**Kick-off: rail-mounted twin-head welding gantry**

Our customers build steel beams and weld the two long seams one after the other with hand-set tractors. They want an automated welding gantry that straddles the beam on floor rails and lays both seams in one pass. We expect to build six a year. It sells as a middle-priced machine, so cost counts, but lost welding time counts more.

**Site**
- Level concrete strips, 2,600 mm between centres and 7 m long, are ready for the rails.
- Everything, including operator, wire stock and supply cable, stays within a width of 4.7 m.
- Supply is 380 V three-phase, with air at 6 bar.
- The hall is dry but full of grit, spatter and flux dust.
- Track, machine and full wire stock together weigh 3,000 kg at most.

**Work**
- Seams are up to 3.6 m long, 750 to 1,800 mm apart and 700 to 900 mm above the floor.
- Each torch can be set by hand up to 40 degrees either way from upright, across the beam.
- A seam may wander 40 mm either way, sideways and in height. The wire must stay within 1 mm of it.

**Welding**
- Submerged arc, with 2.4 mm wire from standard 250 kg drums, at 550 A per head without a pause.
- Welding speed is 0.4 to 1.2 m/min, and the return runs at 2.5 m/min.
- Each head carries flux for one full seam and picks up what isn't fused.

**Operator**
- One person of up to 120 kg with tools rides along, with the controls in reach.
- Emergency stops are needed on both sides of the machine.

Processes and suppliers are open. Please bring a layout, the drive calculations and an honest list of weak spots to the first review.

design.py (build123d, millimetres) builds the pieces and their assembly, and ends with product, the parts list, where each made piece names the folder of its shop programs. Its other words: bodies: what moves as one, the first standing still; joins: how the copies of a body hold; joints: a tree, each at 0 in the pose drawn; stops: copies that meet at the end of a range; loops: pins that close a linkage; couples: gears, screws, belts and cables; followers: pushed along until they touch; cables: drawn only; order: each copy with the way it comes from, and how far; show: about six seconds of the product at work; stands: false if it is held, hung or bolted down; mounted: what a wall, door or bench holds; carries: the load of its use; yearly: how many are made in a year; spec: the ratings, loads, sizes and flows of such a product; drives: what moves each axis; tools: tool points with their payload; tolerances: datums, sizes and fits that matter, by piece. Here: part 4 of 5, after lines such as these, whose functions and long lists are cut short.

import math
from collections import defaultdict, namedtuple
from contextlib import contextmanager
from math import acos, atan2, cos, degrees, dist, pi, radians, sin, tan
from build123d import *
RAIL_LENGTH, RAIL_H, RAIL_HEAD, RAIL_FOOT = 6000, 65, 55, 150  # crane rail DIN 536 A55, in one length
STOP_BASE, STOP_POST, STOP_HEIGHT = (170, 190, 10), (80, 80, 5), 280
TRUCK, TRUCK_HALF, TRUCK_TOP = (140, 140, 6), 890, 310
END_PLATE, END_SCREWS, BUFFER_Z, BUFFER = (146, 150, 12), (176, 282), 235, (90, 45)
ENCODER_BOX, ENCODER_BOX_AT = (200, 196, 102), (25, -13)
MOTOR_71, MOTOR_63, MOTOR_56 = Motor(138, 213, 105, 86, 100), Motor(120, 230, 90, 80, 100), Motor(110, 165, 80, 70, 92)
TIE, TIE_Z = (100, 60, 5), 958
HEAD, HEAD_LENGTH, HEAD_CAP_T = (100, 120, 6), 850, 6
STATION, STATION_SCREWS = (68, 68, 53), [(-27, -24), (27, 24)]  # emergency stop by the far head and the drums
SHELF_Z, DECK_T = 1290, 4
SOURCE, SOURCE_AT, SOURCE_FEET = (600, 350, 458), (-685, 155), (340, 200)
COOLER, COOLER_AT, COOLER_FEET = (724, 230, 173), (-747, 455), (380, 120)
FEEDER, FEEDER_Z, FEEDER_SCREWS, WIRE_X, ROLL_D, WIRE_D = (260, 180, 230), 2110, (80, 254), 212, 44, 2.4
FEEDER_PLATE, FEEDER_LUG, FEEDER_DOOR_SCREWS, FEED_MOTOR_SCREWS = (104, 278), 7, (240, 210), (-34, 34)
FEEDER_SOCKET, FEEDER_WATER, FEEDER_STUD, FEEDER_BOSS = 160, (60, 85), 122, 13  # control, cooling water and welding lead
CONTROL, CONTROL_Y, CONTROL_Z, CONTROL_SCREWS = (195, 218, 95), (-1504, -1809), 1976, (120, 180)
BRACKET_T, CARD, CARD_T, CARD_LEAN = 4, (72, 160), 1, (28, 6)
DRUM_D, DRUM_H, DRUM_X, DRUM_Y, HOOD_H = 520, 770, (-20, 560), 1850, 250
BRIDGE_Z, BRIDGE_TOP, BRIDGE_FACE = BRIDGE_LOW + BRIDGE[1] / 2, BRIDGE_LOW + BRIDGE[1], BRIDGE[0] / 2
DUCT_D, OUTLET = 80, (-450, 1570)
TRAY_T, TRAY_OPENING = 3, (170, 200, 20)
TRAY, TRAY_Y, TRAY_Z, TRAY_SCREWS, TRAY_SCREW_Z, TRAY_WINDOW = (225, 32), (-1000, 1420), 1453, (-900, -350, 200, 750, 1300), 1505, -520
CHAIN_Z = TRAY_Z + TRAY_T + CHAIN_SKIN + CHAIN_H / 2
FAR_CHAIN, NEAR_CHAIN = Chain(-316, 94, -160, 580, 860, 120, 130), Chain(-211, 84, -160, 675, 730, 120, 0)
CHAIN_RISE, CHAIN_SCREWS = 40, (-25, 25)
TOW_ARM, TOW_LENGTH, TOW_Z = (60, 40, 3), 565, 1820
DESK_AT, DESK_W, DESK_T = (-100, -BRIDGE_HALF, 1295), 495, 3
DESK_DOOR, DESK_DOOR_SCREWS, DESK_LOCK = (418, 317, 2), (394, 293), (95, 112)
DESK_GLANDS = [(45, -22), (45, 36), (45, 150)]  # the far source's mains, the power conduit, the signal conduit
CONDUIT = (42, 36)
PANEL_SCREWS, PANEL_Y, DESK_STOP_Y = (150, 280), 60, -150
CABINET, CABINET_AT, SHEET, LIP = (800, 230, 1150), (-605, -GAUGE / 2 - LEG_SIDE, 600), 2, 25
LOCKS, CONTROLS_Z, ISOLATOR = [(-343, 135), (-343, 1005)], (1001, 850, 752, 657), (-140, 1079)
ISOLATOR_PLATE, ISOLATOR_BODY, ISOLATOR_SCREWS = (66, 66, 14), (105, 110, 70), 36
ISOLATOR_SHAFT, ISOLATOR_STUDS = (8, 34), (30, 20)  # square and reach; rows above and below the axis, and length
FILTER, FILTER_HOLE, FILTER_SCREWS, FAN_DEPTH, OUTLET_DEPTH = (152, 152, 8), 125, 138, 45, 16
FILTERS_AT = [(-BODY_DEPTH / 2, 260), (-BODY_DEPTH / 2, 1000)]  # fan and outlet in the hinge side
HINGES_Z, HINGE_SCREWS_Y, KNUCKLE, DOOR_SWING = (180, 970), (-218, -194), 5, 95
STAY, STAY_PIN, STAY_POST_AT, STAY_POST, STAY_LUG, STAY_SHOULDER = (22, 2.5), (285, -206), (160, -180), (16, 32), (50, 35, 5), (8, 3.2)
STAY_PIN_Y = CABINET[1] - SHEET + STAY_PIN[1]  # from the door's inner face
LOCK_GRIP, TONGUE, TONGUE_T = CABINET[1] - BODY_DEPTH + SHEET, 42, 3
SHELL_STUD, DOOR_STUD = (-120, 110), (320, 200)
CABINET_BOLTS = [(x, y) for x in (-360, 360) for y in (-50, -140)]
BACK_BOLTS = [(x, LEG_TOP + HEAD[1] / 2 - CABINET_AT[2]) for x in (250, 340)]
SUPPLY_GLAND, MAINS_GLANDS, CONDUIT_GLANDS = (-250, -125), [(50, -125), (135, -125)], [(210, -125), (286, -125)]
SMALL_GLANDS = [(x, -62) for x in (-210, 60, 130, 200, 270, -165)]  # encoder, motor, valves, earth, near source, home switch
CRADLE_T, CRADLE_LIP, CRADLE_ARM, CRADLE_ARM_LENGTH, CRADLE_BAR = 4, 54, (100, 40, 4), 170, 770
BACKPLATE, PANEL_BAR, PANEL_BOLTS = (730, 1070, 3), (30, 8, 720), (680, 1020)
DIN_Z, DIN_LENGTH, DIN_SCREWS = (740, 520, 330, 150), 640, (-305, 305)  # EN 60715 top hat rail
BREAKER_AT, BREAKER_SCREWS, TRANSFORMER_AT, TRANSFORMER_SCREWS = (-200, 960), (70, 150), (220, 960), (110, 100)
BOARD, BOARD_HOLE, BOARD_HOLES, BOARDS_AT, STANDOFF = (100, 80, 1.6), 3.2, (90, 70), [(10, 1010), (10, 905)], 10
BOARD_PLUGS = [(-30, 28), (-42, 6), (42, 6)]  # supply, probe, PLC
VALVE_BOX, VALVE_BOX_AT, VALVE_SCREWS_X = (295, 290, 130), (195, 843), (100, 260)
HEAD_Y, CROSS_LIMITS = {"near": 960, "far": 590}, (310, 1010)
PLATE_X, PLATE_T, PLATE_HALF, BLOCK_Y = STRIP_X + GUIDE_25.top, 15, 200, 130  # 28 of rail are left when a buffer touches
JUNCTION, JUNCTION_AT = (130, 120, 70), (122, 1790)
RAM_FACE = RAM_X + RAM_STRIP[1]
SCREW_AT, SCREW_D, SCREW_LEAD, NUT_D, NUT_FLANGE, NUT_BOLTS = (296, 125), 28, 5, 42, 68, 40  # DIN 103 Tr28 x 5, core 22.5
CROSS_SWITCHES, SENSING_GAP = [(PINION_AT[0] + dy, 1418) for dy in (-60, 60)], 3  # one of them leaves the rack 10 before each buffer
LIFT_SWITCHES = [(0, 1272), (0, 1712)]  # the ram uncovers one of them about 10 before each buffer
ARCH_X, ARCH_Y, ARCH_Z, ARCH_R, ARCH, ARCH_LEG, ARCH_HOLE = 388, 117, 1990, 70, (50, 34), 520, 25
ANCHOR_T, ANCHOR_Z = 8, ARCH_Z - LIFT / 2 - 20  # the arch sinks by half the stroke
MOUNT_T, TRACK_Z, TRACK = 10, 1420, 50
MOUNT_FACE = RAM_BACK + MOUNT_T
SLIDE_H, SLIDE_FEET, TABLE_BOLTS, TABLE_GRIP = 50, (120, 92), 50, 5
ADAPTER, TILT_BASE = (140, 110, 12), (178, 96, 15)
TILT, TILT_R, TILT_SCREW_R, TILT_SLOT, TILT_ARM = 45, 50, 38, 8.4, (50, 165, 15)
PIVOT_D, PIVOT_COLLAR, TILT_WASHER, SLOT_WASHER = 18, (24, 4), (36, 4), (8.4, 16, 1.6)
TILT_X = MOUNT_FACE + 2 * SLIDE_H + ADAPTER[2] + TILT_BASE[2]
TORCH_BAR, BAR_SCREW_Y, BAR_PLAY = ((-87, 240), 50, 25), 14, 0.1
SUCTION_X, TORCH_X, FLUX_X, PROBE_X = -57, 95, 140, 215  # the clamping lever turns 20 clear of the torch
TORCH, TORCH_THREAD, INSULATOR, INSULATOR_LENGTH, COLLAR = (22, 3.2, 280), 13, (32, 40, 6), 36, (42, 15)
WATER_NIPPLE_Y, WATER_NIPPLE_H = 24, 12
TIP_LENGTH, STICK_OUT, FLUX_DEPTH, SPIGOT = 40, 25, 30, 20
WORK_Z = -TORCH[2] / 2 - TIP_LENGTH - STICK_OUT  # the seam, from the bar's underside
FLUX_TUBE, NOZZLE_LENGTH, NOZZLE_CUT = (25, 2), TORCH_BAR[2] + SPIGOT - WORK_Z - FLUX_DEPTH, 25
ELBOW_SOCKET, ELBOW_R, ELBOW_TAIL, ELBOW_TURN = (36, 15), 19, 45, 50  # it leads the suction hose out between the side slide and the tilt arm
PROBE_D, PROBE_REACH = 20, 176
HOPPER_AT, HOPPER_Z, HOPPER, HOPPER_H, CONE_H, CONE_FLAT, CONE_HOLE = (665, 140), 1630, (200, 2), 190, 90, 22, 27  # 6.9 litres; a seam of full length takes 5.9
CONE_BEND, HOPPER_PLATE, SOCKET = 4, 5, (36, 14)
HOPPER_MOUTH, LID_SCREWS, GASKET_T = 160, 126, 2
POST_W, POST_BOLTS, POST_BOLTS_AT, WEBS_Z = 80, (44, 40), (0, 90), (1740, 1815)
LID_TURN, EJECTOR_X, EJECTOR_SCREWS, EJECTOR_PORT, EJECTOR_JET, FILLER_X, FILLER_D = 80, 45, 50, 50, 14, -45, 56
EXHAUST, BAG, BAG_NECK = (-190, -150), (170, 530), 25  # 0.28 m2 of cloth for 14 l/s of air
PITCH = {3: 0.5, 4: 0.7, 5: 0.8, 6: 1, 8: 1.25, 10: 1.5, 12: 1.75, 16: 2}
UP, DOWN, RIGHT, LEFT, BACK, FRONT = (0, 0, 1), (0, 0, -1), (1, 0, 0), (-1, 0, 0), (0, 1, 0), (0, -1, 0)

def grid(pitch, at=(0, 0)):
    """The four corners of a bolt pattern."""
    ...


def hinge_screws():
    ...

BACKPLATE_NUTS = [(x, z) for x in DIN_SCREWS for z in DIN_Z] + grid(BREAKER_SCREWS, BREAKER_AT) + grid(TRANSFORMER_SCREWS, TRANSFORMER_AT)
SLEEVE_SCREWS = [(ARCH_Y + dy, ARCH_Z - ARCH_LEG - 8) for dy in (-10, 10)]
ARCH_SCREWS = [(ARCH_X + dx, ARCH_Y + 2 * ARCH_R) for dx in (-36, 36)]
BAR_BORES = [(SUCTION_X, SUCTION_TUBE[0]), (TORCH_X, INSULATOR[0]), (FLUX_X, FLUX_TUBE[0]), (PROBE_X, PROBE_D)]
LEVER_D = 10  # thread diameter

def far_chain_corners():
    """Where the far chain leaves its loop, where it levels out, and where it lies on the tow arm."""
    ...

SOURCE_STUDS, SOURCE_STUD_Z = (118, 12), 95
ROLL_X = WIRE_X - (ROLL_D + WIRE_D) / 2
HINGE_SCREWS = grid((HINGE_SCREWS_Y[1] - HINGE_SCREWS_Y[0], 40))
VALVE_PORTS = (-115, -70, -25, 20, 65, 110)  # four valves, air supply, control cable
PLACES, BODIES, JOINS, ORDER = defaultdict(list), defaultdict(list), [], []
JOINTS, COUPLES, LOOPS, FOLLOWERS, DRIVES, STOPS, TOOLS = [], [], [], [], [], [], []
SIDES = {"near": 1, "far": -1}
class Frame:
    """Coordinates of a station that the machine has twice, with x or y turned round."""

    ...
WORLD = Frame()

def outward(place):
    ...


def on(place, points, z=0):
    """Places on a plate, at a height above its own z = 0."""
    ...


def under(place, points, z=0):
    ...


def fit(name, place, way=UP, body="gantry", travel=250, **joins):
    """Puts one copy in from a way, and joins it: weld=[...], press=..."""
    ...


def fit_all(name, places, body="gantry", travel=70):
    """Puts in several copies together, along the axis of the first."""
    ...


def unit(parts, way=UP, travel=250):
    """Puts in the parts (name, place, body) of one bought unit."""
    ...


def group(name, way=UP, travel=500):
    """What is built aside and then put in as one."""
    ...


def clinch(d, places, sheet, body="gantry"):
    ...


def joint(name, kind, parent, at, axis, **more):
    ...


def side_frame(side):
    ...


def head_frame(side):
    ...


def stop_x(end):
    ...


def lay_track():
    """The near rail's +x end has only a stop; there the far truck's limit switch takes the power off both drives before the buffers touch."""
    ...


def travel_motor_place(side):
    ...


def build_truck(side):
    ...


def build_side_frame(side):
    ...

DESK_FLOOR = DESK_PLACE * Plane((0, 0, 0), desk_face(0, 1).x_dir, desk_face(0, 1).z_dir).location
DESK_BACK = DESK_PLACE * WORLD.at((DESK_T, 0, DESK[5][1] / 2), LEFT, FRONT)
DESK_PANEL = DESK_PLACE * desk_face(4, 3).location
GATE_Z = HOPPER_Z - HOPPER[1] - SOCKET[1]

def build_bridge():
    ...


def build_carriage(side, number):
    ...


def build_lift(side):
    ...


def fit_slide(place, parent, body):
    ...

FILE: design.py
def build_head(side):
    f, ram, high, across, tilt = head_frame(side), f"{side} lift", f"{side} height tracking", f"{side} side tracking", f"{side} tilt"
    table = fit_slide(f.at((MOUNT_FACE, 0, TRACK_Z), RIGHT, UP), ram, high)
    adapter = f.at((MOUNT_FACE + SLIDE_H, 0, TRACK_Z), RIGHT, FRONT)
    fit("Slide adapter", adapter, RIGHT, high)
    fit_all("Screw M6x12", on(table, grid(TABLE_BOLTS), TABLE_GRIP), high)
    table = fit_slide(adapter * Pos(0, 0, ADAPTER[2]), high, across)
    pivot = WORLD.at(f.point((TILT_X, 0, TRACK_Z)), RIGHT)
    with group(f"{side} tilt base", RIGHT):
        base = fit("Tilt base", pivot * Pos(0, 0, -TILT_BASE[2]) * Rot(0, 0, 90), body=across)
        fit("Tilt pivot", pivot, LEFT, across, press=base)
    fit_all("Screw M6x12", on(table, grid(TABLE_BOLTS), TABLE_GRIP), across)
    thickness = TORCH_BAR[2]
    bar = Pos(f.point((TILT_X + TILT_ARM[2] / 2, 0, TRACK_Z - TILT_ARM[1] - thickness)))
    torch = bar * Pos(TORCH_X, 0, -TORCH[2] / 2)
    with group(f"{side} torch arm", RIGHT, 300):
        fit("Torch bar", bar, body=tilt)
        arm = fit("Tilt arm", pivot, body=tilt)
        fit_all("Screw M8x45", under(bar, [(0, -BAR_SCREW_Y), (0, BAR_SCREW_Y)]), tilt)
        flange = thickness + INSULATOR[2]
        fit("Torch insulator", under(bar, [(TORCH_X, 0)], flange)[0], body=tilt)
        with group(f"{side} torch", travel=400):
            copper = fit("Torch body", torch, body=tilt)
            fit("Torch collar", bar * Pos(TORCH_X, 0, flange), DOWN, tilt, clamp=copper)
        fit("Torch collar", bar * Pos(TORCH_X, 0, flange - INSULATOR_LENGTH - COLLAR[1]), DOWN, tilt, clamp=copper)
        tip = fit("Contact tip", torch, DOWN, tilt)
        fit("Cable nipple", torch * Pos(0, 0, TORCH[2]), body=tilt)
        fit("Flux nozzle", bar * WORLD.at((FLUX_X, 0, thickness + SPIGOT - NOZZLE_LENGTH / 2), LEFT, UP), DOWN, tilt)
        spigot = bar * Pos(SUCTION_X, 0, thickness + ELBOW_SOCKET[1])
        foot = fit("Suction foot", spigot, DOWN, tilt)
        fit("Suction elbow", spigot * Rot(0, 0, SIDES[side] * ELBOW_TURN), UP, tilt, 60, clamp=foot)
        fit("Seam probe", bar * Pos(PROBE_X, 0, WORK_Z + PROBE_REACH), DOWN, tilt)
        fit_all("Set screw M6x10", [bar * WORLD.at((x, -d / 2 - 10, thickness / 2), FRONT) for x, d in BAR_BORES], tilt)
    seat = f.at((TILT_X + TILT_ARM[2], 0, TRACK_Z), RIGHT, FRONT)
    washer = fit("Tilt washer", seat, RIGHT, across)
    lever = f"{side} tilt clamp"
    stud, _ = unit([(name, seat * Pos(0, 0, TILT_WASHER[1]), lever) for name in ("Lever stud", "Clamping lever")], RIGHT)
    fit_all("Washer M8", on(pivot, [(0, TILT_SCREW_R)], TILT_ARM[2]), across)
    screw, = fit_all("Screw M8x30", on(pivot, [(0, TILT_SCREW_R)], TILT_ARM[2] + SLOT_WASHER[2]), across, 35)  # a second clamp, in the arm's slot
    joint(lever, "screw", across, pivot.position, RIGHT, pitch=PITCH[LEVER_D], range=[0, 360], holds_by=[stud, washer])
    STOPS.append({"joint": lever, "at": 0, "between": [stud, washer]})
    joint(tilt, "hinge", across, pivot.position, f.way((SIDES[side], 0, 0)), range=[-TILT, TILT], after={lever: 180}, holds_by=[washer, arm])
    STOPS.extend({"joint": tilt, "at": at, "between": [arm, screw]} for at in (-TILT, TILT))
    TOOLS.append({"on": tip, "at": list((torch * Pos(0, 0, -TIP_LENGTH)).position), "payload_kg": 5})


def fit_hopper(side):
    f, body = head_frame(side), f"{side} side tracking"
    low = HOPPER_Z + CONE_H
    rim = f.at((*HOPPER_AT, low + HOPPER_H)) * Rot(0, 0, SIDES[side] * LID_TURN)
    lid = rim * Pos(0, 0, HOPPER_PLATE + 0.8 * GASKET_T)
    seat = lid * Pos(EJECTOR_X, 0, HOPPER_PLATE) * Rot(0, 0, 90 * SIDES[side])
    with group(f"{side} hopper", RIGHT):
        post = fit("Hopper post", f.at((TILT_X, 0, TRACK_Z), RIGHT, flat=MOUNT_T), body=body)
        webs = [fit("Hopper web", f.at((*HOPPER_AT, z)), RIGHT, body, weld=post) for z in WEBS_Z]
        shell = fit("Hopper shell", f.at((*HOPPER_AT, low + HOPPER_H / 2), RIGHT, UP), RIGHT, body, weld=webs)
        cone = fit("Hopper cone", f.at((*HOPPER_AT, HOPPER_Z)), DOWN, body, weld=shell)
        fit("Hopper socket", f.at((*HOPPER_AT, GATE_Z)), DOWN, body, weld=cone)
        fit("Hopper rim", rim, UP, body, weld=shell)
        fit("Flux gate", f.at((*HOPPER_AT, GATE_Z), UP, FRONT), DOWN, body, 60)
        fit("Hopper gasket", rim * Pos(0, 0, HOPPER_PLATE), UP, body)
        cover = fit("Hopper lid", lid, UP, body)
        fit_all("Screw M5x12", on(lid, grid(LID_SCREWS), HOPPER_PLATE), body)
        ejector = fit("Flux ejector", seat, body=body)
        fit_all("Screw M5x10", on(seat, grid(EJECTOR_SCREWS), 4), body)
        fit("Filler plug", lid * Pos(FILLER_X, 0, HOPPER_PLATE), body=body, press=cover)
        fit("Dust bag", seat * WORLD.at((EXHAUST[0], 0, EXHAUST[1] + BAG_NECK), DOWN), DOWN, body, 60, clamp=ejector)
    fit_all("Screw M8x25", on(WORLD.at(f.point((TILT_X, 0, TRACK_Z)), RIGHT), grid(POST_BOLTS, POST_BOLTS_AT), MOUNT_T), body)


def fit_feeder(side):
    f, carriage, ram, feed = head_frame(side), f"{side} cross", f"{side} lift", f"{side} wire feed"
    back = Pos(f.point((MOUNT_FACE, 0, FEEDER_Z)))
    roll = back * WORLD.at((ROLL_X, 0, 0), BACK)
    parts = unit([("Feeder case", back, ram), ("Feed housing", back, ram), ("Feed motor", back, ram), ("Feed roll", roll, feed)], RIGHT)
    fit_all("Screw M6x16", on(f.at((MOUNT_FACE, 0, FEEDER_Z), RIGHT), grid(FEEDER_SCREWS), FEEDER_LUG), ram)
    fit_all("Screw M5x25", [back * WORLD.at((ROLL_X, 10, z), FRONT) for z in FEED_MOTOR_SCREWS], ram)
    for way in (FRONT, BACK):
        door = back * WORLD.at((FEEDER[0] / 2, way[1] * (FEEDER[1] / 2 - 8), 0), way)
        fit("Feeder door", door, way, ram, 10)
        fit_all("Screw M4x16", on(door, grid(FEEDER_DOOR_SCREWS), 8), ram, 17)
    joint(feed, "hinge", ram, roll.position, BACK)
    DRIVES.append({"joint": feed, "by": parts[-2:], "rated": 6.6, "peak": 10, "speed": 217})
    chain = f.at((ARCH_X, ARCH_Y, ARCH_Z), RIGHT, flat=0)
    unit([("Lift chain arch", chain, carriage), ("Lift chain run", WORLD.at(chain.position, RIGHT), ram)], travel=900)
    fit_all("Screw M5x12", [f.at((x, y, ANCHOR_Z + 4)) for x, y in ARCH_SCREWS], carriage)
    fit_all("Screw M5x10", [f.at((MOUNT_FACE + 3, y, z), RIGHT) for y, z in SLEEVE_SCREWS], ram)


def fit_cross_chain(side, chain):
    place, name = WORLD.at((chain.x, 0, CHAIN_Z), RIGHT), side.capitalize()
    unit([(f"{name} chain run", place, "gantry"), (f"{name} chain loop", place, f"{side} cross")], BACK, 2600 if side == "near" else [(0, 0, 45), (-12, 0, 0), (0, 2600, 0)])


def screw_cross_chain(side, chain):
    anchor, points = Pos(chain.x, chain.start - 15, TRAY_Z), [(dx, 0) for dx in CHAIN_SCREWS]
    fit_all("Screw M6x12", on(anchor, points, TRAY_T + 2))
    fit_all("Nut M6", under(anchor, points))
    way = UP if side == "near" else DOWN
    fit_all("Screw M6x16", [head_frame(side).at((chain.x + dx, 0, TOW_Z - way[2] * (TOW_ARM[1] / 2 - TOW_ARM[2])), way) for dx in CHAIN_SCREWS], f"{side} cross")


def fit_welding_sets(side):
    f = side_frame(side)
    for name, at, feet, inside in (("Source", SOURCE_AT, SOURCE_FEET, "inverter"), ("Cooler", COOLER_AT, COOLER_FEET, "pump")):
        place = Pos(f.point((*at, SHELF_Z)))
        unit([(f"{name} {part}", place, "gantry") for part in ("chassis", "cover", inside)], travel=700)
        fit_all("Bolt M8x16", under(place, grid(feet), -DECK_T), travel=30)


def fit_glands(size, places, wall, door=FRONT, kind="Gland"):
    fit_all(f"{kind} M{size}", places)
    fit_all(f"Gland nut M{size}", [place * Pos(0, 0, -wall) * Rot(180, 0, 0) for place in places], travel=[(0, 0, 120), Vector(door) * 300])


def fit_control(place, wall, legend, *head, body="gantry"):
    """A 22 mm control with its legend plate and, behind the panel, its contacts."""
    if legend:
        fit_all(legend, [place], body)
    unit([(name, place * Pos(0, 0, 1.5 if legend else 0), body) for name in head], outward(place))
    fit_all("Contact block", under(place, [(0, 0)], -wall), body, 20)


def fit_lock(name, place, wall, tongue, points, body="gantry"):
    """points is the angle of the tongue when the lock is shut."""
    turned_shut, inward = place * Rot(0, 0, points), -Vector(outward(place))
    parts = unit([("Door lock", place, body), ("Lock spindle", turned_shut, name)], outward(place), 70)
    fit_all("Lock ring", under(place, [(0, 0)], -wall), body)
    fit(tongue, turned_shut, inward, name, 70)
    fit_all("Screw M6x10", under(place, [(0, 0)], -LOCK_GRIP - TONGUE_T), name)
    joint(name, "hinge", body, place.position, outward(place), range=[0, 90], holds_by=parts)


def fit_earth_stud(place, sheet, body="gantry"):
    fit("Earth stud", place, outward(place), body, 40, weld=sheet)
    fit_all("Nut M6", [place * Pos(0, 0, 1.5)], body, 40)


def equip_desk():
    fit_glands(40, under(DESK_FLOOR, DESK_GLANDS[:1]), DESK_T, LEFT)
    fit_glands(50, under(DESK_FLOOR, DESK_GLANDS[1:]), DESK_T, LEFT, "Conduit gland")
    fit_all("Touch panel", on(DESK_PANEL, [(0, PANEL_Y)]))
    fit_all("Screw M5x10", on(DESK_PANEL, grid(PANEL_SCREWS, (0, PANEL_Y)), 4))
    fit_control(DESK_PANEL * Pos(0, DESK_STOP_Y), DESK_T, "Stop legend", "Stop button")
    with group("desk door", travel=[(0, 0, -12), (-60, 0, 0)]):
        fit("Desk door", DESK_BACK * Pos(0, 0, DESK_T))
        fit_lock("desk lock", DESK_BACK * Pos(*DESK_LOCK, DESK_T + DESK_DOOR[2]), DESK_DOOR[2], "Desk tongue", 90)
    fit_all("Screw M5x8", on(DESK_BACK, grid(DESK_DOOR_SCREWS), DESK_T + DESK_DOOR[2]))
    for bracket, lean in zip(PLACES["Control bracket"], CARD_LEAN):
        unit([(name, bracket * Pos(0, 0, BRACKET_T), "gantry") for name in ("Control box", "Control face")], RIGHT)
        hook, *others = grid(CONTROL_SCREWS)
        fit_all("Screw M5x10", under(bracket, others))
        fit("Procedure card", bracket * Pos(*hook, -CARD_T) * Rot(0, 0, lean), LEFT)
        fit_all("Screw M5x10", under(bracket, [hook], -CARD_T))


STAY_TOP = CABINET[2] - SHEET - STAY_POST[1]
STAY_SEAT = Pos(CABINET_AT) * Pos(*STAY_PIN, STAY_TOP - STAY_SHOULDER[1])
BACKPLATE_FACE = Pos(CABINET_AT) * WORLD.at((0, -SHEET - PANEL_BAR[1] - BACKPLATE[2], 0), FRONT)
# Switchgear: width, height, depth and poles; the rail; the places along it
SWITCHGEAR = {"Branch breaker": ((54, 85, 70, 3), 0, (-268, -212)), "Drive breaker": ((54, 85, 70, 3), 0, (-156,)),
              "Control breaker": ((54, 85, 70, 3), 0, (-100,)), "Cooler breaker": ((18, 85, 70, 1), 0, (-60,)),
              "Contactor": ((75, 120, 115, 3), 0, (-10, 68)), "DC breaker": ((70, 85, 70, 6), 2, (-16,)),
              "Safety relay": ((45, 100, 115, 6), 0, (135,)), "Power supply": ((110, 125, 150, 6), 0, (230,)),
              "Converter": ((72, 145, 140, 6), 1, (-240, -144, -48, 48, 144, 240)),
              "PLC": ((230, 100, 80, 20), 2, (-170,)), "Servo driver": ((35, 110, 100, 4), 2, (40, 100, 160, 220)),
              "Weld interface": ((45, 90, 75, 8), 2, (272,)), "Terminal row": ((260, 55, 48, 42), 3, (-160,)),
              "Signal terminals": ((175, 90, 65, 50), 3, (65,)), "Earth bar": ((125, 45, 36, 16), 3, (225,))}


def hinge_nuts(y):
    return [Pos(CABINET_AT) * WORLD.at((CABINET[0] / 2 - SHEET, y, z), LEFT) for z in hinge_screws()]


def build_cabinet():
    home, (width, _, height) = Pos(CABINET_AT), CABINET
    with group("cabinet", travel=1500):
        shell = fit("Cabinet shell", home)
        clinch(4, hinge_nuts(HINGE_SCREWS_Y[1]), shell)
        fit_earth_stud(home * WORLD.at((width / 2 - SHEET, *SHELL_STUD), LEFT), shell)
        for z in (-PANEL_BOLTS[1] / 2, PANEL_BOLTS[1] / 2):
            fit("Panel bar", home * WORLD.at((0, -SHEET, height / 2 + z), FRONT), FRONT, weld=shell)
        fit("Cabinet floor", home, DOWN, weld=shell)
        roof = fit("Cabinet roof", home * Pos(0, 0, height) * Rot(0, 180, 0), weld=shell)
        fit("Stay post", home * Pos(*STAY_POST_AT, STAY_TOP), DOWN, weld=roof)
        fit_glands(50, under(home, [SUPPLY_GLAND]), SHEET)
        fit_glands(50, under(home, CONDUIT_GLANDS), SHEET, kind="Conduit gland")
        fit_glands(40, under(home, MAINS_GLANDS), SHEET)
        fit_glands(20, under(home, SMALL_GLANDS), SHEET)
    fit_all("Bolt M8x16", on(home, CABINET_BOLTS, SHEET))
    fit_all("Nut M8", under(home, CABINET_BOLTS, -CRADLE_T), travel=25)
    fit_all("Bolt M6x12", [home * WORLD.at((x, -SHEET, z), FRONT) for x, z in BACK_BOLTS])
    with group("backplate", FRONT, 300):
        face = BACKPLATE_FACE
        plate = fit("Backplate", face * Pos(0, 0, -BACKPLATE[2]))
        clinch(5, under(face, BACKPLATE_NUTS, -BACKPLATE[2]), plate)
        rails = fit_all("Top hat rail", on(face, [(0, z) for z in DIN_Z]))
        fit_all("Screw M5x8", on(face, [(x, z) for x in DIN_SCREWS for z in DIN_Z], 1))
        for name, (_, rail, places) in SWITCHGEAR.items():
            JOINS.extend([device, rails[rail], "clamp"] for device in fit_all(name, on(face, [(x, DIN_Z[rail]) for x in places])))
        for name, at, screws in (("Main breaker", BREAKER_AT, BREAKER_SCREWS), ("Transformer", TRANSFORMER_AT, TRANSFORMER_SCREWS)):
            fit_all(name, on(face, [at]))
            fit_all("Screw M5x12", on(face, grid(screws, at), 6))
        posts = [point for at in BOARDS_AT for point in grid(BOARD_HOLES, at)]
        fit_all("Standoff", on(face, posts))
        fit_all("Probe board", on(face, BOARDS_AT, STANDOFF))
        fit_all("Screw M3x6", on(face, posts, STANDOFF + BOARD[2]))
    fit_all("Screw M6x10", on(face, grid(PANEL_BOLTS, (0, height / 2))))
    for name, at, depth in zip(("Filter fan", "Outlet filter"), FILTERS_AT, (FAN_DEPTH, OUTLET_DEPTH)):
        wall = home * WORLD.at((width / 2, *at), RIGHT)
        fit_all(name, [wall], travel=[(depth + 4, 0, 0), (0, -300, 0)])
        fit_all("Screw M5x16", under(wall, grid(FILTER_SCREWS), -SHEET), travel=20)
        fit_all("Nut M5", on(wall, grid(FILTER_SCREWS), FILTER[2]), travel=20)


def fit_isolator():
    """Four screws clamp the wall between the switch and its front plate; the handle turns a square shaft."""
    wall, body = Pos(CABINET_AT) * WORLD.at((-CABINET[0] / 2, *ISOLATOR), LEFT), "isolator"
    parts = unit([("Isolator switch", under(wall, [(0, 0)], -SHEET)[0], "gantry"), ("Isolator shaft", wall, body)], travel=[(65, 0, 0), (0, 0, -30), (0, -300, 0)])
    fit_all("Isolator plate", [wall])
    fit_all("Screw M4x16", on(wall, grid(ISOLATOR_SCREWS), ISOLATOR_PLATE[2] - 8))
    fit_all("Isolator knob", [wall], body)
    fit_all("Screw M4x12", on(wall, [(0, 0)], ISOLATOR_SHAFT[1] + 4), body)
    joint(body, "hinge", "gantry", (wall * Pos(0, 0, -30)).position, LEFT, range=[0, 90], holds_by=parts)


def fit_door_stay():
    """The door's pin enters the stay's eye from below; a wave washer brakes the stay, so the door stays where it is left."""
    body, post = "door stay", Pos(CABINET_AT) * WORLD.at((*STAY_POST_AT, STAY_TOP), DOWN)
    along = tuple((Vector(STAY_POST_AT) - Vector(STAY_PIN)).normalized())
    with group(body, travel=[(0, 0, -15), (0, -300, 0)]):
        screw = fit("Shoulder screw", post)
        stay = fit("Door stay", STAY_SEAT * WORLD.at((0, 0, 0), UP, along), body=body)
        fit("Wave washer", post)
    joint(body, "hinge", "cabinet door", STAY_SEAT.position, UP)
    LOOPS.append({"between": [body, "gantry"], "type": "slot", "at": list(post.position), "axis": list(UP), "along": list(along)})
    STOPS.append({"joint": "cabinet door", "at": DOOR_SWING, "between": [stay, screw]})


def hang_door():
    home, (width, depth, height) = Pos(CABINET_AT), CABINET
    front, body, locks = home * WORLD.at((0, -depth, 0), FRONT), "cabinet door", ("lower lock", "upper lock")
    with group("door", travel=[(0, 0, -9), (14, 0, 0), (0, -300, 0)]):
        door = fit("Cabinet door", front * Pos(0, height / 2), body=body)
        clinch(4, hinge_nuts(HINGE_SCREWS_Y[0]), door, body)
        fit_earth_stud(under(front, [DOOR_STUD], -SHEET)[0], door, body)
        lug = fit("Stay lug", STAY_SEAT * Pos(0, -STAY_PIN_Y) * Rot(0, 180, 0), BACK, body, weld=door)
        fit("Dowel 6x12", STAY_SEAT * Pos(0, 0, -STAY_LUG[2]), DOWN, body, 30, press=lug)
        gasket = fit("Door gasket", under(front, [(0, height / 2)], -SHEET)[0], BACK, body, glue=door)
        for name, place in zip(locks, on(front, LOCKS)):
            fit_lock(name, place, SHEET, "Door tongue", 180, body)
        heads = [("Stop legend", "Stop button"), ("Legend holder", "Fault lamp"), ("Legend holder", "Reset button"), (None, "Start button", "Off key")]
        for z, head in zip(CONTROLS_Z, heads):
            fit_control(front * Pos(0, z), SHEET, *head, body=body)
    for z in HINGES_Z:
        hinge = home * WORLD.at((width / 2, sum(HINGE_SCREWS_Y) / 2, z), RIGHT)
        unit([("Fixed leaf", hinge, "gantry"), ("Door leaf", hinge, body)], RIGHT, 20)
        for points, carrier in ((HINGE_SCREWS[:2], body), (HINGE_SCREWS[2:], "gantry")):
            fit_all("Screw M4x8", on(hinge, points, 3), carrier, 15)
    joint(body, "hinge", "gantry", (hinge * Pos(0, 0, KNUCKLE)).position, UP, range=[0, DOOR_SWING], after=dict.fromkeys(locks, 90), holds_by="hand")
    STOPS.append({"joint": body, "at": 0, "between": [gasket, "Cabinet shell-1"]})


def fit_stop_station():
    seat = PLACES["Far head cap"][0] * Pos(0, 0, HEAD_CAP_T)
    unit([("Stop station", seat, "gantry"), ("Station button", seat * Pos(0, 0, STATION[2]), "gantry")], RIGHT)
    fit_all("Screw M4x12", on(seat, STATION_SCREWS, 6))


def fit_valve_box():
    x, z = VALVE_BOX_AT
    back = WORLD.at((x, CABINET_AT[1], z), FRONT)
    fit("Valve box", back, FRONT)
    fit_all("Bolt M5x10", on(back, [(at - x, TIE_Z - z) for at in VALVE_SCREWS_X], 1.5), travel=140)
    door = back * Pos(0, 0, VALVE_BOX[2] - 18)
    unit([("Valve box door", door, "gantry"), ("Valve box lock", door * Pos(VALVE_BOX[0] / 2 - 40, 0, 18), "gantry")], FRONT)


def load_drums():
    for x in DRUM_X:
        floor = Pos(x, DRUM_Y, TRUCK_TOP + DECK_T)
        drum, *wound = unit([(name, floor, "gantry") for name in ("Wire drum", "Wire coil", "Drum wrap")], travel=60)
        JOINS.extend([[drum, "Drum deck-1", "rests"]] + [[coil, drum, "linked"] for coil in wound])  # the wire lies coiled in the drum, and the film hangs round it
        fit("Drum hood", floor * Pos(0, 0, DRUM_H), travel=60, clamp=drum)


TRAVEL = [stop_x(end) - end * (STOP_POST[0] / 2 + TRUCK_HALF + END_PLATE[2] + BUFFER[1]) for end in (-1, 1)]
lay_track()
joint("travel", "slide", "track", (0, 0, RAIL_H), RIGHT, range=TRAVEL, moves="gantry", lifts_off=True)
STOPS.extend({"joint": "travel", "at": at, "between": [f"Truck buffer-{k + 2}", f"Stop post-{k}"]} for k, at in enumerate(TRAVEL, 1))
for each in SIDES:
    build_truck(each)
    build_side_frame(each)
build_bridge()
equip_desk()
fit_cross_chain("near", NEAR_CHAIN)
for count, each in enumerate(SIDES, 1):
    build_carriage(each, count)
    build_lift(each)
    fit_feeder(each)
    build_head(each)
    fit_hopper(each)
fit_cross_chain("far", FAR_CHAIN)
screw_cross_chain("near", NEAR_CHAIN)
screw_cross_chain("far", FAR_CHAIN)
for each in SIDES:
    fit_welding_sets(each)
build_cabinet()
fit_isolator()
fit_door_stay()
hang_door()
fit_stop_station()
fit_valve_box()
load_drums()

# ======== Cables and hoses

CABLES = []
LOOP_Z = 2320  # the crest of the leads over a ram
FLUX_LEAD = 55  # from each end of the flux hose to the corner of its first bend
WELD_LEAD, TORCH_CABLE = 24, 26  # H01N2-E 185 mm2; the torch cable has the same copper round its liner
BLACK_CORD, GREY_CORD, EARTH_CORD = "black rubber", "#b8bcc4 plastic", "#8fb832 plastic"
AIR_HOSE, WATER_HOSE, FLUX_HOSE = "#2f62b0 plastic", "#2aa183 plastic", "#55504a plastic"
# Lanes across a cross chain: the water and air hoses lie between the hot welding lead and the other cables
WELD_LANE, WATER_LANE, AIR_LANE, POWER_LANE, FEEDER_LANE, SIGNAL_LANE = -26, -11, -2.5, 8, 19.5, 31.5


def cable(d, finish, *way):
    """A cable round a row of corners. A name says which body carries the next corners; a number, how far before them the bend begins."""
    body, reach, corners = "gantry", 400, []
    for item in way:
        if isinstance(item, str):
            body = item
        elif isinstance(item, (int, float)):
            reach = item
        else:
            corners.append((body, reach, Vector(item)))
    through, last = [], len(corners) - 2
    for i, ((body_a, reach_a, a), (body_b, reach_b, b)) in enumerate(zip(corners, corners[1:])):
        along, length = (b - a).normalized(), (b - a).length
        leave, meet = reach_a * (i > 0), reach_b * (i < last)
        share = min(1, length / max(leave + meet, 1))
        ends = [(body_a, a + along * leave * share), (body_b, b - along * meet * share)]
        if (ends[1][1] - ends[0][1]).length < d:
            ends = [(body_b, b)] if i == last else ends[:1]
        through += [[carrier, [round(v, 1) for v in point], [round(v, 3) for v in along]] for carrier, point in ends]
    CABLES.append({"d": d, "finish": finish, "through": through})


def points_of(frame, *way):
    return [frame.point(item) if isinstance(item, tuple) else item for item in way]


def spot(place, x=0, y=0, z=0):
    return tuple((place * Pos(x, y, z)).position)


def gland(at, z):
    """A point on the axis of a gland in the cabinet's floor."""
    return CABINET_AT[0] + at[0], CABINET_AT[1] + at[1], z


def desk_gland(number, z, seat=(0, 0)):
    """seat is a cable's place in the gland's bore."""
    return spot(DESK_FLOOR * Pos(DESK_GLANDS[number]), *seat, z)


def to_desk(number, at, low, inside):
    """From a gland of the cabinet, in a loop, up to a gland of the desk; both ends lie so far inside the walls."""
    x, y, _ = desk_gland(number, -300)
    return [gland(at, CABINET_AT[2] + inside), gland(at, 480), (-290 + 45 * number, -1500 + 25 * number, low), (-150 + 10 * number, -1530 + 50 * number, 500),
            (-130 + 35 * number, -1560 + 50 * number, 760), (x, y, 980), desk_gland(number, inside)]


def valve_port(number, drop=0):
    return VALVE_BOX_AT[0] + VALVE_PORTS[number], CABINET_AT[1] - 55, VALVE_BOX_AT[1] - VALVE_BOX[1] / 2 - 15 - drop


def source_socket(side, y, z, out):
    return SOURCE_AT[0] - SOURCE[0] / 2 - out, side_frame(side).point((0, SOURCE_AT[1], 0))[1] + y, SHELF_Z + z


def into_bridge(number, seat, x, z):
    """From a conduit's end in the desk into the beam, at x and z from the beam's axis."""
    start, level = desk_gland(number, -8, seat), BRIDGE_Z + z
    return [start, 90, (start[0], start[1], level - 70), (x, start[1] + 35, level)]


def through_chain(side, lane, layer=0, outlet=None):
    """Up through the tray's window, or out of the beam's outlet, and along a chain to its tow arm."""
    chain = NEAR_CHAIN if side == "near" else FAR_CHAIN
    x, low, r = chain.x + lane, CHAIN_Z + layer, chain.radius - layer
    riser = (3 * x - BRIDGE_FACE - TRAY[0] / 2) / 4
    entry = [(x, *outlet), 90] if outlet else [90, (riser, TRAY_WINDOW - 30, low - 180), (riser, TRAY_WINDOW - 30, low)]
    way = [*entry, (x, chain.start - 100, low), f"{side} cross"]
    if side == "near":
        return way + [r, (x, chain.loop + r, low), (x, chain.loop + r, low + 2 * r), 80, (x, -HEAD_Y[side] - 125, low + 2 * r)]
    _, knee, crest = far_chain_corners()
    turn = radians(180 - CHAIN_RISE) / 2
    half, top = r * tan(turn / 2), CHAIN_Z + crest[1] - layer
    peak = knee[0] - (crest[1] - knee[1]) / tan(radians(CHAIN_RISE))
    return way + [half, (x, chain.loop + half, low), (x, chain.loop + half + 2 * half * cos(turn), low + 2 * half * sin(turn)),
                  44, (x, peak, top), max(80, 90 - lane), (x, HEAD_Y[side] - 110 + lane, top)]


def lay_trailing_cables():
    cable(34, BLACK_CORD, gland(SUPPLY_GLAND, 610), 108, gland(SUPPLY_GLAND, 450), (-940, -1630, 328), 205, (-940, -1630, 17), (-1500, -2055, 17))  # in bends of six diameters
    for side, shift, way in (("near", 0, []), ("far", -17, [*far_sag(0, 500), (-240, -900, 1230), 250, (-650, -1150, 1050)])):  # a work lead for each source
        cable(WELD_LEAD, BLACK_CORD, source_socket(side, SOURCE_STUDS[1], SOURCE_STUD_Z - 13, 18), *way,
              *points_of(Frame((shift, shift, 0)), 100, (-1070, -1180, 1130), (-1040, -1310, 1000), (-900, -1305, 930), 115, (-915, -1290, 520),
                         75, (-900, -1500, 520), (-965, -1590, 420), (-965, -1600, 200), 400, (-975, -1605, 12), (-1530, -2020, 12)))
    cable(10, BLACK_CORD, valve_port(4), valve_port(4, 110), (-200, -1380, 560), (-620, -1390, 530), (-800, -1540, 510), (-940, -1540, 280), (-1130, -1590, 6), (-1560, -1900, 6))


def wire_trucks():
    near, far = (spot(travel_motor_place(side), MOTOR_71.reach - 20, 41, -78) for side in SIDES)
    cable(10, BLACK_CORD, gland(SMALL_GLANDS[1], 610), 60, gland(SMALL_GLANDS[1], 520), (-640, -1385, 470), (-640, -1382, 260), (-420, -1382, 200), (-400, -1500, 90), (*near[:2], 90), near)
    inside, outside = (spot(PLACES["Encoder box"][0], ENCODER_BOX_AT[0] - ENCODER_BOX[0] / 2 - out, -78, 48) for out in (-40, 70))
    plugs = [spot(place, 0, -29, 25) for place in PLACES["Encoder"]]
    cable(7, BLACK_CORD, gland(SMALL_GLANDS[0], 610), gland(SMALL_GLANDS[0], 470), (-960, -1430, 310), (-1090, -1430, 200), (-930, -1470, 250), (-900, -1560, 230), 40, outside, inside, plugs[0])
    down_leg = [(-130, 1490, 1470), (-330, 1375, 1180), (-690, 1385, 560), (-690, 1385, 360)]
    cable(10, BLACK_CORD, *into_bridge(1, (0, 8), -24, 12), (-24, 1470, BRIDGE_Z + 12), 200, *down_leg, (-850, 1395, 300), (-880, 1400, 130), (*far[:2], 140), far)
    cable(7, BLACK_CORD, *into_bridge(2, (0, 8), -26, 0), (-26, 1460, BRIDGE_Z), 200, *[(x + 12, y, z - 6) for x, y, z in down_leg], (-540, 1440, 230), (-600, plugs[1][1], 70), (*plugs[1][:2], 70), plugs[1])
    (x, y, z), *switches = (spot(place, 0, 32, 14) for place in PLACES["Limit switch"])
    cable(6, BLACK_CORD, gland(SMALL_GLANDS[5], 610), gland(SMALL_GLANDS[5], 440), (-830, -1385, 400), (-830, -1260, 400), (x, y, z + 100), (x, y, z))
    x, y, z = spot(PLACES["Stop station"][0], 0, -STATION[1] / 2, STATION[2] / 2)
    cable(6, BLACK_CORD, *into_bridge(1, (0, -14), 26, -3), 30, (26, 1465, BRIDGE_Z - 3), 60, (240, 1430, 1300), (x, 1385, z - 50), (x, y, z - 60), (x, y, z))
    for end, (x, y, z) in zip((-1, 1), switches):
        cable(6, BLACK_CORD, *into_bridge(2, (10 * end, 6), 22 * end, -20), 30, (22 * end, 1450, BRIDGE_Z - 20), 50, (215 * end, 1420, 1300), (230 * end, 1380, 1090), (250 * end, 1220, 1060),
              (420 * end, 1240, 1020), (720 * end, 1220, 560), (770 * end, 1222, 350), (x, y, z + 70), (x, y, z))


def wire_desk():
    """The cables fill 40% of the power conduit and 35% of the signal conduit."""
    for number, (at, low) in enumerate(zip(CONDUIT_GLANDS, (370, 420)), 1):
        cable(CONDUIT[0], BLACK_CORD, *to_desk(number, at, low, -8))
    for d, y, depth, seat in ((8, PANEL_Y, 0, (10.5, 7)), (6, DESK_STOP_Y, DESK_T + 48, (-10, 6))):
        cable(d, GREY_CORD, desk_gland(1, -8, seat), desk_gland(1, 120, seat), spot(DESK_PANEL, 0, y, -depth - 70), spot(DESK_PANEL, 0, y, -depth))
    cable(12, BLACK_CORD, gland(SMALL_GLANDS[2], 610), 80, gland(SMALL_GLANDS[2], 500), 400, (-170, -1400, 520), (-100, -1540, 670), (290, -1530, 660), (440, -1520, 730),
          (440, -1440, 600), valve_port(5, 110), valve_port(5))


def wire_sources():
    rear = SOURCE_AT[0] + SOURCE[0] / 2
    cable(22, BLACK_CORD, gland(MAINS_GLANDS[0], 610), 90, gland(MAINS_GLANDS[0], 475), (-440, -1250, 475), (-280, -1200, 650), 130, (-260, -1200, 1450), (rear, -1200, 1450))
    cable(22, BLACK_CORD, *to_desk(0, MAINS_GLANDS[1], 330, 10)[:-1], *into_bridge(0, (0, 0), 0, -22)[1:],
          (0, 1520, BRIDGE_Z - 22), 130, (-230, 1480, 1350), (-250, 1200, 1340), (rear, 1200, 1340))
    # Weld start, wire speed, arc established and fault, between the weld interface and each source's terminal strip
    cable(7, GREY_CORD, gland(SMALL_GLANDS[4], 610), gland(SMALL_GLANDS[4], 520), (-320, -1290, 520), (-232, -1235, 680), 80, (-232, -1235, 1325), (rear, -1235, 1325))
    cable(7, GREY_CORD, *into_bridge(2, (0, -13.5), 25, 10), (25, 1550, BRIDGE_Z + 10), 130, (-270, 1500, 1380), (-300, 1250, 1325), (rear, 1250, 1325))
    for side, bracket, x in zip(SIDES, PLACES["Control bracket"], (-85, -70)):
        f = side_frame(side)
        cable(8, BLACK_CORD, *points_of(f, (rear, 300, 1330), (-320, 300, 1330), (-320, 375, 1330), (rear, 375, 1330)))
        plug = spot(bracket, 0, -CONTROL[1] / 2 - 29, BRACKET_T + 50)
        below = [(-180, -1270, 1350), (rear, -1270, 1350)] if side == "near" else [(-165, -1240, 1420), (-165, 1090, 1420), (-280, 1090, 1350), (rear, 1090, 1350)]
        cable(10, BLACK_CORD, plug, 70, (plug[0], plug[1], BRIDGE_TOP + 12), (x, -1420, BRIDGE_TOP + 12), (x, below[0][1], BRIDGE_TOP + 25), (*below[0][:2], BRIDGE_TOP + 25), *below)


def far_sag(shift, low):
    """The far source's leads hang in a loop from its front, past the leg and up to the bridge."""
    return [(-1170 + shift, 1150, 1200), (-1120 + shift, 1150, 900 + shift), (-820, 1160, 1000), (-660, 1170, 900), (-420, 1150, low),
            (-130, 1150, low), (-10, 1130 - shift, 950), (-20 - shift, 1100 - shift, 1240), 150, (-240 - shift, 600, 1290)]


def lay_welding_leads():
    leads = {"near": ([(-1060, -1060, 1200), (-1000, -1200, 1060), (-650, -1120, 1080), 150, (-250, -900, 1300)], [(-1080, -1230, 1360), (-1060, -1240, 1130), (-700, -1150, 1100), (-200, -900, 1300)]),
             "far": (far_sag(30, 580), [(-1080, 1060, 1360), *far_sag(60, 770)])}
    for side, (weld, control) in leads.items():
        f = side_frame(side)
        cable(WELD_LEAD, BLACK_CORD, source_socket(side, SOURCE_STUDS[0], SOURCE_STUD_Z - 13, 18), *weld, *through_chain(side, WELD_LANE), *over_ram(side, WELD_LANE, -35, FEEDER_STUD))
        cable(10, BLACK_CORD, source_socket(side, -85, 70, 16), *control, *through_chain(side, FEEDER_LANE), *over_ram(side, FEEDER_LANE, -62, FEEDER_SOCKET))
        for dy, layer, coupling in zip((-40, 40), (-6, 6), FEEDER_WATER):
            x, y, z = f.point((COOLER_AT[0] + COOLER[0] / 2 + 10, COOLER_AT[1] + dy, SHELF_Z + 50))
            cable(8, WATER_HOSE, (x, y, z), 70, (x + 100 + dy / 2, y, z), *through_chain(side, WATER_LANE, layer), *over_ram(side, WATER_LANE, -10 + layer, coupling))


def free_loop(side, lane, y):
    """From the chain's end along the tow arm, and in a free loop over the ram."""
    start = [(NEAR_CHAIN.x + lane, -125, 1960), 200, (-20, y - 20, 2130)] if side == "near" else [(-60, 50 + y / 2, 1865), (170, y - 15, 1865), 200, (180, y, 2150)]
    return points_of(head_frame(side), *start, f"{side} lift", (200, y, LOOP_Z))


def over_ram(side, lane, y, x):
    return free_loop(side, lane, y) + points_of(head_frame(side), (MOUNT_FACE + x, 0, LOOP_Z + x / 4), (MOUNT_FACE + x, 0, FEEDER_Z + FEEDER[2] / 2 + FEEDER_BOSS))

def wire_head(side, number):
    """The hoses are clipped over their spigots"""
    f, carriage, ram, high, tilt = head_frame(side), f"{side} cross", f"{side} lift", f"{side} height tracking", f"{side} tilt"
    across = f"{side} side tracking"

    def run(d, finish, *way):
        cable(d, finish, *points_of(f, *way))
    back, (y, z) = PLATE_X - JUNCTION[2], JUNCTION_AT
    inner, outer = y + (JUNCTION[0] - 3) / 2, y - (JUNCTION[0] - 3) / 2
    for k, (finish, lane) in enumerate(((BLACK_CORD, POWER_LANE), (GREY_CORD, SIGNAL_LANE))):
        x, level = 14 * k - 7, 28 - 14 * number
        start = [(NEAR_CHAIN.x + lane, -125, 1865), (-90, 60 + 20 * k, 1870)] if side == "near" else [(-90, 70 + 20 * k, 1850)]
        cable(12, finish, *into_bridge(1 + k, (6.5 * SIDES[side], -5), x, level), (x, OUTLET[0] + x, BRIDGE_Z + level), 45, (-110, OUTLET[0] + x, OUTLET[1] + level),
              *through_chain(side, lane, outlet=(OUTLET[0] + x, OUTLET[1] + level)), *points_of(f, *start, (40, y - 20 + 40 * k, z), (back, y - 20 + 40 * k, z)))
        run(9 - 2 * k, finish, carriage, (165 + 18 * k, outer, 1755), (165 + 18 * k, -170, 1750), (355, -245 - 25 * k, 1730), (355, -245 - 25 * k, 1518))  # cross motor
        box = (SCREW_AT[0] - MOTOR_63.box / 2 + 2, 202, 2060 + 25 * k)
        run(9 - 2 * k, finish, carriage, (183 - 18 * k, inner, 1830), 35, (183 - 18 * k, 225, 1830), (205 - 14 * k, 220, 1930), (215 - 14 * k, *box[1:]), box)  # lift motor
    up_plate = [25, (229, 188, 1635), (229, 222, 1655), (180, 222, 1660), (180, 222, 1790)]
    for k, (at, level) in enumerate(CROSS_SWITCHES):
        run(4, GREY_CORD, carriage, (237, at, level + 6), 25, (234, at, 1670), (234, at - 15 * k, 1740), (145 + 8 * k, at - 15 * k, 1740), (145 + 8 * k, outer, 1740))
    (_, low), (_, top), tail = *LIFT_SWITCHES, RAM_FACE - SENSING_GAP - 55
    run(4, GREY_CORD, carriage, (tail, 0, low), 20, (172, 0, low), (172, 218, low), (232, 218, 1330), (229, 188, 1400), *up_plate, (180, inner, 1782))
    run(4, GREY_CORD, carriage, (tail, 0, top), 20, (172, 0, top), (174, 25, 1768), (174, outer, 1768))
    wire, torch, bar = MOUNT_FACE + WIRE_X, TILT_X + TILT_ARM[2] / 2, TRACK_Z - TILT_ARM[1] - TORCH_BAR[2]
    probe, spigot, nipple = torch + PROBE_X, bar + TORCH_BAR[2] + SPIGOT, (torch + TORCH_X, 0, bar + TORCH[2] / 2 + 18)
    for lane, *rest in ((-8, (378, ARCH_Y, 1420), (378, 66, 1420), (378, 66, 1600), (378, 20, 1600)),
                        (0, (ARCH_X, ARCH_Y, 1265), (380, -180, 1265), high, (441, -180, 1330), (441, -180, 1400)),
                        (8, (396, ARCH_Y, 1380), 120, (420, 250, 1270), tilt, (probe, 160, 1310), (probe, 0, 1325), (probe, 0, bar + WORK_Z + PROBE_REACH + 70))):  # slides and probe
        x, hole, top, below = ARCH_X + lane, ARCH_Y + 2 * ARCH_R, ARCH_Z + ARCH_R, ANCHOR_Z - 65
        run(7, GREY_CORD, carriage, (175 - lane, inner, 1750), 40, (175 - lane, hole + lane, 1750), (190 - lane, hole + lane, below), (x, hole, below),
            ARCH_R, (x, hole, top), (x, ARCH_Y, top), ram, 30, *rest)
    run(TORCH_CABLE, BLACK_CORD, ram, (wire, 0, 1982), 150, (wire, 0, 1890), (wire + 20, -180, 1700), tilt, (*nipple[:2], 1500), nipple)  # torch cable, with a bow for the tracking
    run(WIRE_D, "copper", ram, (wire, 0, 2238), (wire, 0, 1982))  # electrode, through the rolls
    run(WIRE_D, "copper", tilt, nipple, (*nipple[:2], bar + WORK_Z))  # and out of the tip
    for x, way in zip(FEEDER_WATER, (-1, 1)):  # cooling water, from the feeder to the torch and back
        port = (nipple[0], way * WATER_NIPPLE_Y, bar + TORCH[2] / 2 + WATER_NIPPLE_H)
        run(8, WATER_HOSE, ram, (MOUNT_FACE + x, 0, 1982), 150, (MOUNT_FACE + x, 0, 1910), (wire - 25 + 8 * way, -185, 1710), tilt, (port[0] - 25, port[1], 1540), (*port[:2], 1440), port)
    run(31, FLUX_HOSE, across, (*HOPPER_AT, GATE_Z - 48), FLUX_LEAD, (*HOPPER_AT, GATE_Z - 48 - FLUX_LEAD), 90, (735, 50, 1420),
        tilt, FLUX_LEAD, (torch + FLUX_X, 0, spigot + FLUX_LEAD), (torch + FLUX_X, 0, spigot))  # no more bow than the tilt needs, so that the flux runs at every angle
    ejector, gate, elbow = (PLACES[name][number - 1] for name in ("Flux ejector", "Flux gate", "Suction elbow"))
    cable(38, FLUX_HOSE, tilt, spot(elbow, ELBOW_TAIL, 0, ELBOW_R), 115, spot(elbow, 245, 0, ELBOW_R),
          across, spot(ejector, 160, 0, EJECTOR_PORT), spot(ejector, 45, 0, EJECTOR_PORT))
    for k, end in enumerate(([spot(ejector, x, 0, EJECTOR_JET) for x in (-110, -45)], [spot(gate, x, 0, -16) for x in (200, 65)])):
        port, y, level = 2 * number + k - 2, -80 - 10 * k, end[0][2]
        cable(8, AIR_HOSE, valve_port(port), valve_port(port, 70 + 12 * port), (-60, -1400, 600 - 12 * port), (-150 - 10 * port, -1200, 620), (-190 - 10 * port, -1150, 1230),
              *through_chain(side, AIR_LANE, 12 * k - 6), *free_loop(side, AIR_LANE, y),
              *points_of(f, 120, (440, y - 35, LOOP_Z), (440, y - 35, 1900 - 150 * k), (560, -235, 1790 - 250 * k), across, (760 - 90 * k, -130, level - 30)), 40, *end)


def lay_wire_conduits():
    inlets = {side: head_frame(side).point((MOUNT_FACE + WIRE_X, 0, FEEDER_Z + FEEDER[2] / 2 + 13)) for side in SIDES}
    hoods = [(x, DRUM_Y, TRUCK_TOP + DECK_T + DRUM_H + HOOD_H) for x in DRUM_X]
    cable(11, BLACK_CORD, hoods[1], (DRUM_X[1], DRUM_Y, 1800), (280, 1400, 2480), (430, 1100, 2800), "far lift", (*inlets["far"][:2], 2650), inlets["far"])
    cable(11, BLACK_CORD, hoods[0], (DRUM_X[0], DRUM_Y, 1520), (320, 1700, 1860), (290, 1680, 2380), (50, 1040, 2510), (-60, 690, 2190), (-20, 330, 1990), (-20, -100, 2040), (150, -320, 2330), (400, -490, 2600),
          "near lift", (*inlets["near"][:2], 2500), inlets["near"])


def terminal(name, number, way, dx=0):
    """The upper (1) or lower (-1) terminals of a device on the backplate, and the wiring lane beside them."""
    (_, height, _, _), rail, places = SWITCHGEAR[name]
    return places[number] + dx, DIN_Z[rail] + way * height / 2, DIN_Z[rail] + way * (height / 2 + 28)


def panel_wire(d, finish, a, b, depth):
    (xa, za, lane_a), (xb, zb, lane_b) = a, b
    edge = (DIN_LENGTH / 2 + 8 + depth / 2) * (1 if xa + xb > 0 else -1)
    if abs(lane_a - lane_b) > 90:
        middle = [(xa, lane_a), (edge, lane_a), (edge, lane_b), (xb, lane_b)]
    else:
        middle = [(xa, lane_a), (xb, lane_b)]
    cable(d, finish, 28, *[spot(BACKPLATE_FACE, x, z, depth) for x, z in [(xa, za), *middle, (xb, zb)]])


def wire_cabinet():
    def at(x, z, depth):
        return spot(BACKPLATE_FACE, x, z, depth)
    bx, bz = BREAKER_AT
    studs, deep = SHEET - CABINET[0] / 2 + ISOLATOR_BODY[2] + ISOLATOR_STUDS[1], -ISOLATOR[0] - SHEET - PANEL_BAR[1] - BACKPLATE[2]
    line, load = (ISOLATOR[1] + way * ISOLATOR_STUDS[0] for way in (-1, 1))
    cable(22, BLACK_CORD, gland(SUPPLY_GLAND, 610), 120, gland(SUPPLY_GLAND, 740), at(-350, 320, 160), at(-350, 800, 160), 80, at(-220, 940, 160), at(-220, line, deep), at(studs, line, deep))
    cable(12, BLACK_CORD, at(studs, load, deep), 42, at(bx, load, deep), at(bx, load, 40), at(bx, bz + 67, 40))
    tx, tz = TRANSFORMER_AT
    panel_wire(10, BLACK_CORD, (bx, bz - 67, 850), terminal("Contactor", 0, 1), 50)
    panel_wire(6, BLACK_CORD, (bx + 20, bz - 67, 850), terminal("Control breaker", 0, 1), 36)
    panel_wire(5, BLACK_CORD, terminal("Control breaker", 0, -1, 15), (tx + 15, tz - 55, 865), 40)
    panel_wire(5, BLACK_CORD, terminal("Cooler breaker", 0, 1), (tx - 15, tz - 55, 865), 36)
    links = [(10, ("Contactor", 0, -1), ("Contactor", 1, -1)), (6, ("Contactor", 1, 1, 20), ("Drive breaker", 0, 1)),
             (5, ("Control breaker", 0, -1, -15), ("Power supply", 0, 1)), (5, ("Cooler breaker", 0, -1), ("Terminal row", 0, 1, -55))]
    for k in range(2):
        links += [(8, ("Contactor", 1, 1, 20 * k - 20), ("Branch breaker", k, 1)), (8, ("Branch breaker", k, -1), ("Terminal row", 0, 1, 36 * k - 112)),
                  (3, ("Safety relay", 0, 1, 8 * k - 19), ("Contactor", k, 1, 32))]
    for k in range(6):
        links += [(5, ("Drive breaker", 0, -1, 8 * k - 20), ("Converter", k, 1)), (5, ("Converter", k, -1), ("Terminal row", 0, 1, 19 * k - 30)),
                  (3, ("Converter", k, -1, 20), ("PLC", 0, 1, 30 * k - 90))]
    for k in range(4):
        contact = 7.5 * k - 4  # each slide has a breaker channel and a relay contact of its own
        links += [(4, ("DC breaker", 0, 1, 12 * k - 6), ("Safety relay", 0, 1, contact)), (4, ("Safety relay", 0, -1, contact), ("Servo driver", k, 1)),
                  (4, ("Servo driver", k, -1), ("Terminal row", 0, 1, 11 * k + 88)), (3, ("Servo driver", k, -1, 10), ("Signal terminals", 0, 1, 10 * k - 20)),
                  (3, ("Servo driver", k, 1, -10), ("PLC", 0, 1, 75 + 10 * k))]
    links += [(4, ("Power supply", 0, -1), ("DC breaker", 0, 1, -30)), (3, ("DC breaker", 0, 1, -18), ("Safety relay", 0, -1, -19)),
              (3, ("DC breaker", 0, -1, -9), ("PLC", 0, -1, 105)), (4, ("PLC", 0, -1), ("Signal terminals", 0, 1, -60)),
              (3, ("Safety relay", 0, -1, -11), ("Signal terminals", 0, 1, 30)),
              (4, ("PLC", 0, -1, 50), ("Weld interface", 0, -1, -10)), (4, ("Weld interface", 0, -1, 10), ("Signal terminals", 0, 1, 55))]
    for i, (d, a, b) in enumerate(links):
        panel_wire(d, BLACK_CORD if d > 4 else AIR_HOSE, terminal(*a), terminal(*b), 12 + 5 * (i % 5))
    for k, (x, z) in enumerate(BOARDS_AT):
        for i, ((dx, dz), device) in enumerate(zip(BOARD_PLUGS, (("DC breaker", 0, -1, -9), ("Signal terminals", 0, 1, 78), ("PLC", 0, -1, 90)))):
            (end_x, end_z, lane), depth, edge = terminal(*device), 42 + 5 * (3 * k + i), DIN_LENGTH / 2 + 28
            cable(4, GREY_CORD, at(x + dx, z + dz, STANDOFF + 8), 28, at(x + dx, z + dz, depth), at(100, 870, depth), at(edge, 870, depth),
                  at(edge, lane, depth), at(end_x, lane, 30), at(end_x, end_z, 30))
    x, z, lane = terminal("DC breaker", 0, -1, 9)
    cable(4, GREY_CORD, at(x, z, 40), 28, at(x, lane, 40), at(CABINET[0] / 2 - FAN_DEPTH, lane, 31))  # filter fan
    power = [*MAINS_GLANDS, SMALL_GLANDS[1], CONDUIT_GLANDS[0]]
    signal = [SMALL_GLANDS[k] for k in (0, 5, 2, 4)] + CONDUIT_GLANDS[1:]
    for name, places, first, pitch in (("Terminal row", power, -112, 45), ("Signal terminals", signal, -70, 35)):
        for k, place in enumerate(places):
            x, z, _ = terminal(name, 0, -1, first + pitch * k)
            cable(8, BLACK_CORD, gland(place, 592 if place in CONDUIT_GLANDS else 610), gland(place, 645), at(x, z - 45, 22), at(x, z, 22))
    x, z, _ = terminal("Earth bar", 0, -1, -55)
    cable(7, EARTH_CORD, gland(SUPPLY_GLAND, 610), gland(SUPPLY_GLAND, 650), at(x, z - 60, 20), at(x, z, 20))
    cable(5, EARTH_CORD, at(x + 100, z, 15), at(x + 100, 65, 15), at(PANEL_BOLTS[0] / 2 - 5, 65, 4))
    (shell, door), lug = PLACES["Earth stud"], PLACES["Earth lug"][0]
    cable(6, EARTH_CORD, at(x + 115, z, 20), 40, at(x + 115, 85, 20), spot(shell, z=55), spot(shell, z=10))
    cable(5, EARTH_CORD, at(x + 115, z + 45, 20), 50, at(x + 115, 290, 20), at(340, 290, 130), "cabinet door", spot(door, z=50), spot(door, z=10))
    cable(9, EARTH_CORD, at(x + 50, z, 18), at(x + 50, z - 35, 18), gland(SMALL_GLANDS[3], 650), 50, gland(SMALL_GLANDS[3], 535), (-490, -1215, 535),
          (-490, -1215, 270), (130, -1215, 270), 30, spot(lug, 0, 8, -70), spot(lug, z=-6))  # the frame's own earth
    for k, z in enumerate(CONTROLS_Z):
        x, end, lane = terminal("Safety relay", 0, -1, 6 * k - 9)
        edge = 330 + 7 * k
        cable(5, GREY_CORD, "cabinet door", at(16, z, 185), 60, at(edge, z, 185), at(edge, 400, 185),
              "gantry", at(edge, 400, 90), at(edge, lane - 30, 90), at(x, lane - 20, 60), at(x, end, 60))  # a hanging loop at the hinges


lay_trailing_cables()
wire_trucks()
wire_desk()
wire_sources()
lay_welding_leads()
for count, each in enumerate(SIDES, 1):
    wire_head(each, count)
lay_wire_conduits()
wire_cabinet()


# ======== Materials, finishes and the names that units are ordered by

STEEL, SHEET_STEEL, SHAFT_STEEL, HARD_STEEL = "mild steel S235", "steel DC01", "steel C45", "bearing steel 100Cr6"
ALUMINIUM, CAST, BRONZE = "aluminium 6061-T6", "aluminium A380", "phosphor bronze"
RED, BRIGHT_RED, BLACK, GREY, YELLOW = "#8f1a24 paint", "#b0162c paint", "#1b1c20 paint", "#c4c3bf paint", "#c9a227 paint"
BLUE, MOTOR_BLUE, SWITCHGEAR_GREY, RUST = "#1f3a82 paint", "#1d323d paint", "#d5d7da plastic", "#5a4a3c paint"
BRIGHT, GROUND, ZINC, RUBBER, PLASTIC = "bright steel", "ground steel", "zinc steel", "black rubber", "black plastic"
TRAVEL_DRIVE = "double worm gearbox 050/075, 300:1, with IEC 71 motor 0.37 kW 1370 rpm 380 V"
CROSS_DRIVE = "worm gearbox 040, 100:1, with IEC 56 encoder motor 0.09 kW 1340 rpm 380 V"
LIFT_DRIVE = "planetary gearbox 090, 10:1, hollow keyed output, with IEC 63 brake and encoder motor 0.18 kW 1350 rpm 380 V"
LEAD_SCREW = "lead screw Tr28 x 5 with bronze flange nut, ends machined"
BEARING_UNIT = "flanged bearing unit UCF206, shaft 30, bolts 83 apart"
CLAMPING_LEVER = "adjustable clamping lever M10 x 25, lever 78 mm, zinc"
SLIDE = "ball screw slide actuator, stroke 100, 400 N, servo motor 24 V 50 W with brake and encoder"
ENCODER = "hollow shaft encoder with clamp ring, 1024 pulses, 24 V"
LIMIT_SWITCH = "roller lever limit switch with spring return, 2 NC, 24 V"
QUARTER_TURN = "quarter-turn lock 22 mm with friction spring and O-ring"
DOOR_HINGE = "enclosure hinge 40 x 60"
SMALL_BOX = "steel enclosure 200 x 200 x 100 with door"
AIR_VALVES = "valve cabinet with four solenoid air valves 24 V 2 W"
POWER_SOURCE = "inverter welding power source 650 A at 100%, 380 V 60 A"
WATER_COOLER = "torch water cooler 220 V 200 W"
WIRE_FEEDER = "wire feeder with DC gear motor 40 V 120 W, tachometer, straightener and water couplings"
WELD_CONTROL = "weld control box 40 V"
WIRE_DRUM = "drum of 2.4 welding wire, 250 kg"
LOAD_SWITCH = "load break switch, three poles, 160 A 400 V, four-hole panel mounting, rear studs"
STOP_STATION = "yellow enclosure 68 x 68 x 53 with a latching mushroom button, two break contacts"
STANDARDS = {"Bolt": "ISO4017", "Screw": "ISO4762", "Set screw": "ISO4026", "Nut": "ISO4032", "Dowel": "ISO2338"}
CENTRE = [(0, 0)]


def made(material, finish, *names):
    return {name: {"folder": name.lower().replace(" ", "_"), "material": material, "finish": finish} for name in names}


def bought(what, material, finish, grams, threads=None):
    return {"bought": what, "material": material, "finish": finish, "grams": grams, **({"threads": threads} if threads else {})}


def fasteners():
    names = [(name, *name.rpartition(" ")[::2]) for name in PLACES if name[-1].isdigit()]
    return {name: {"bought": f"{STANDARDS[kind]} {size}"} for name, kind, size in names if kind in STANDARDS}
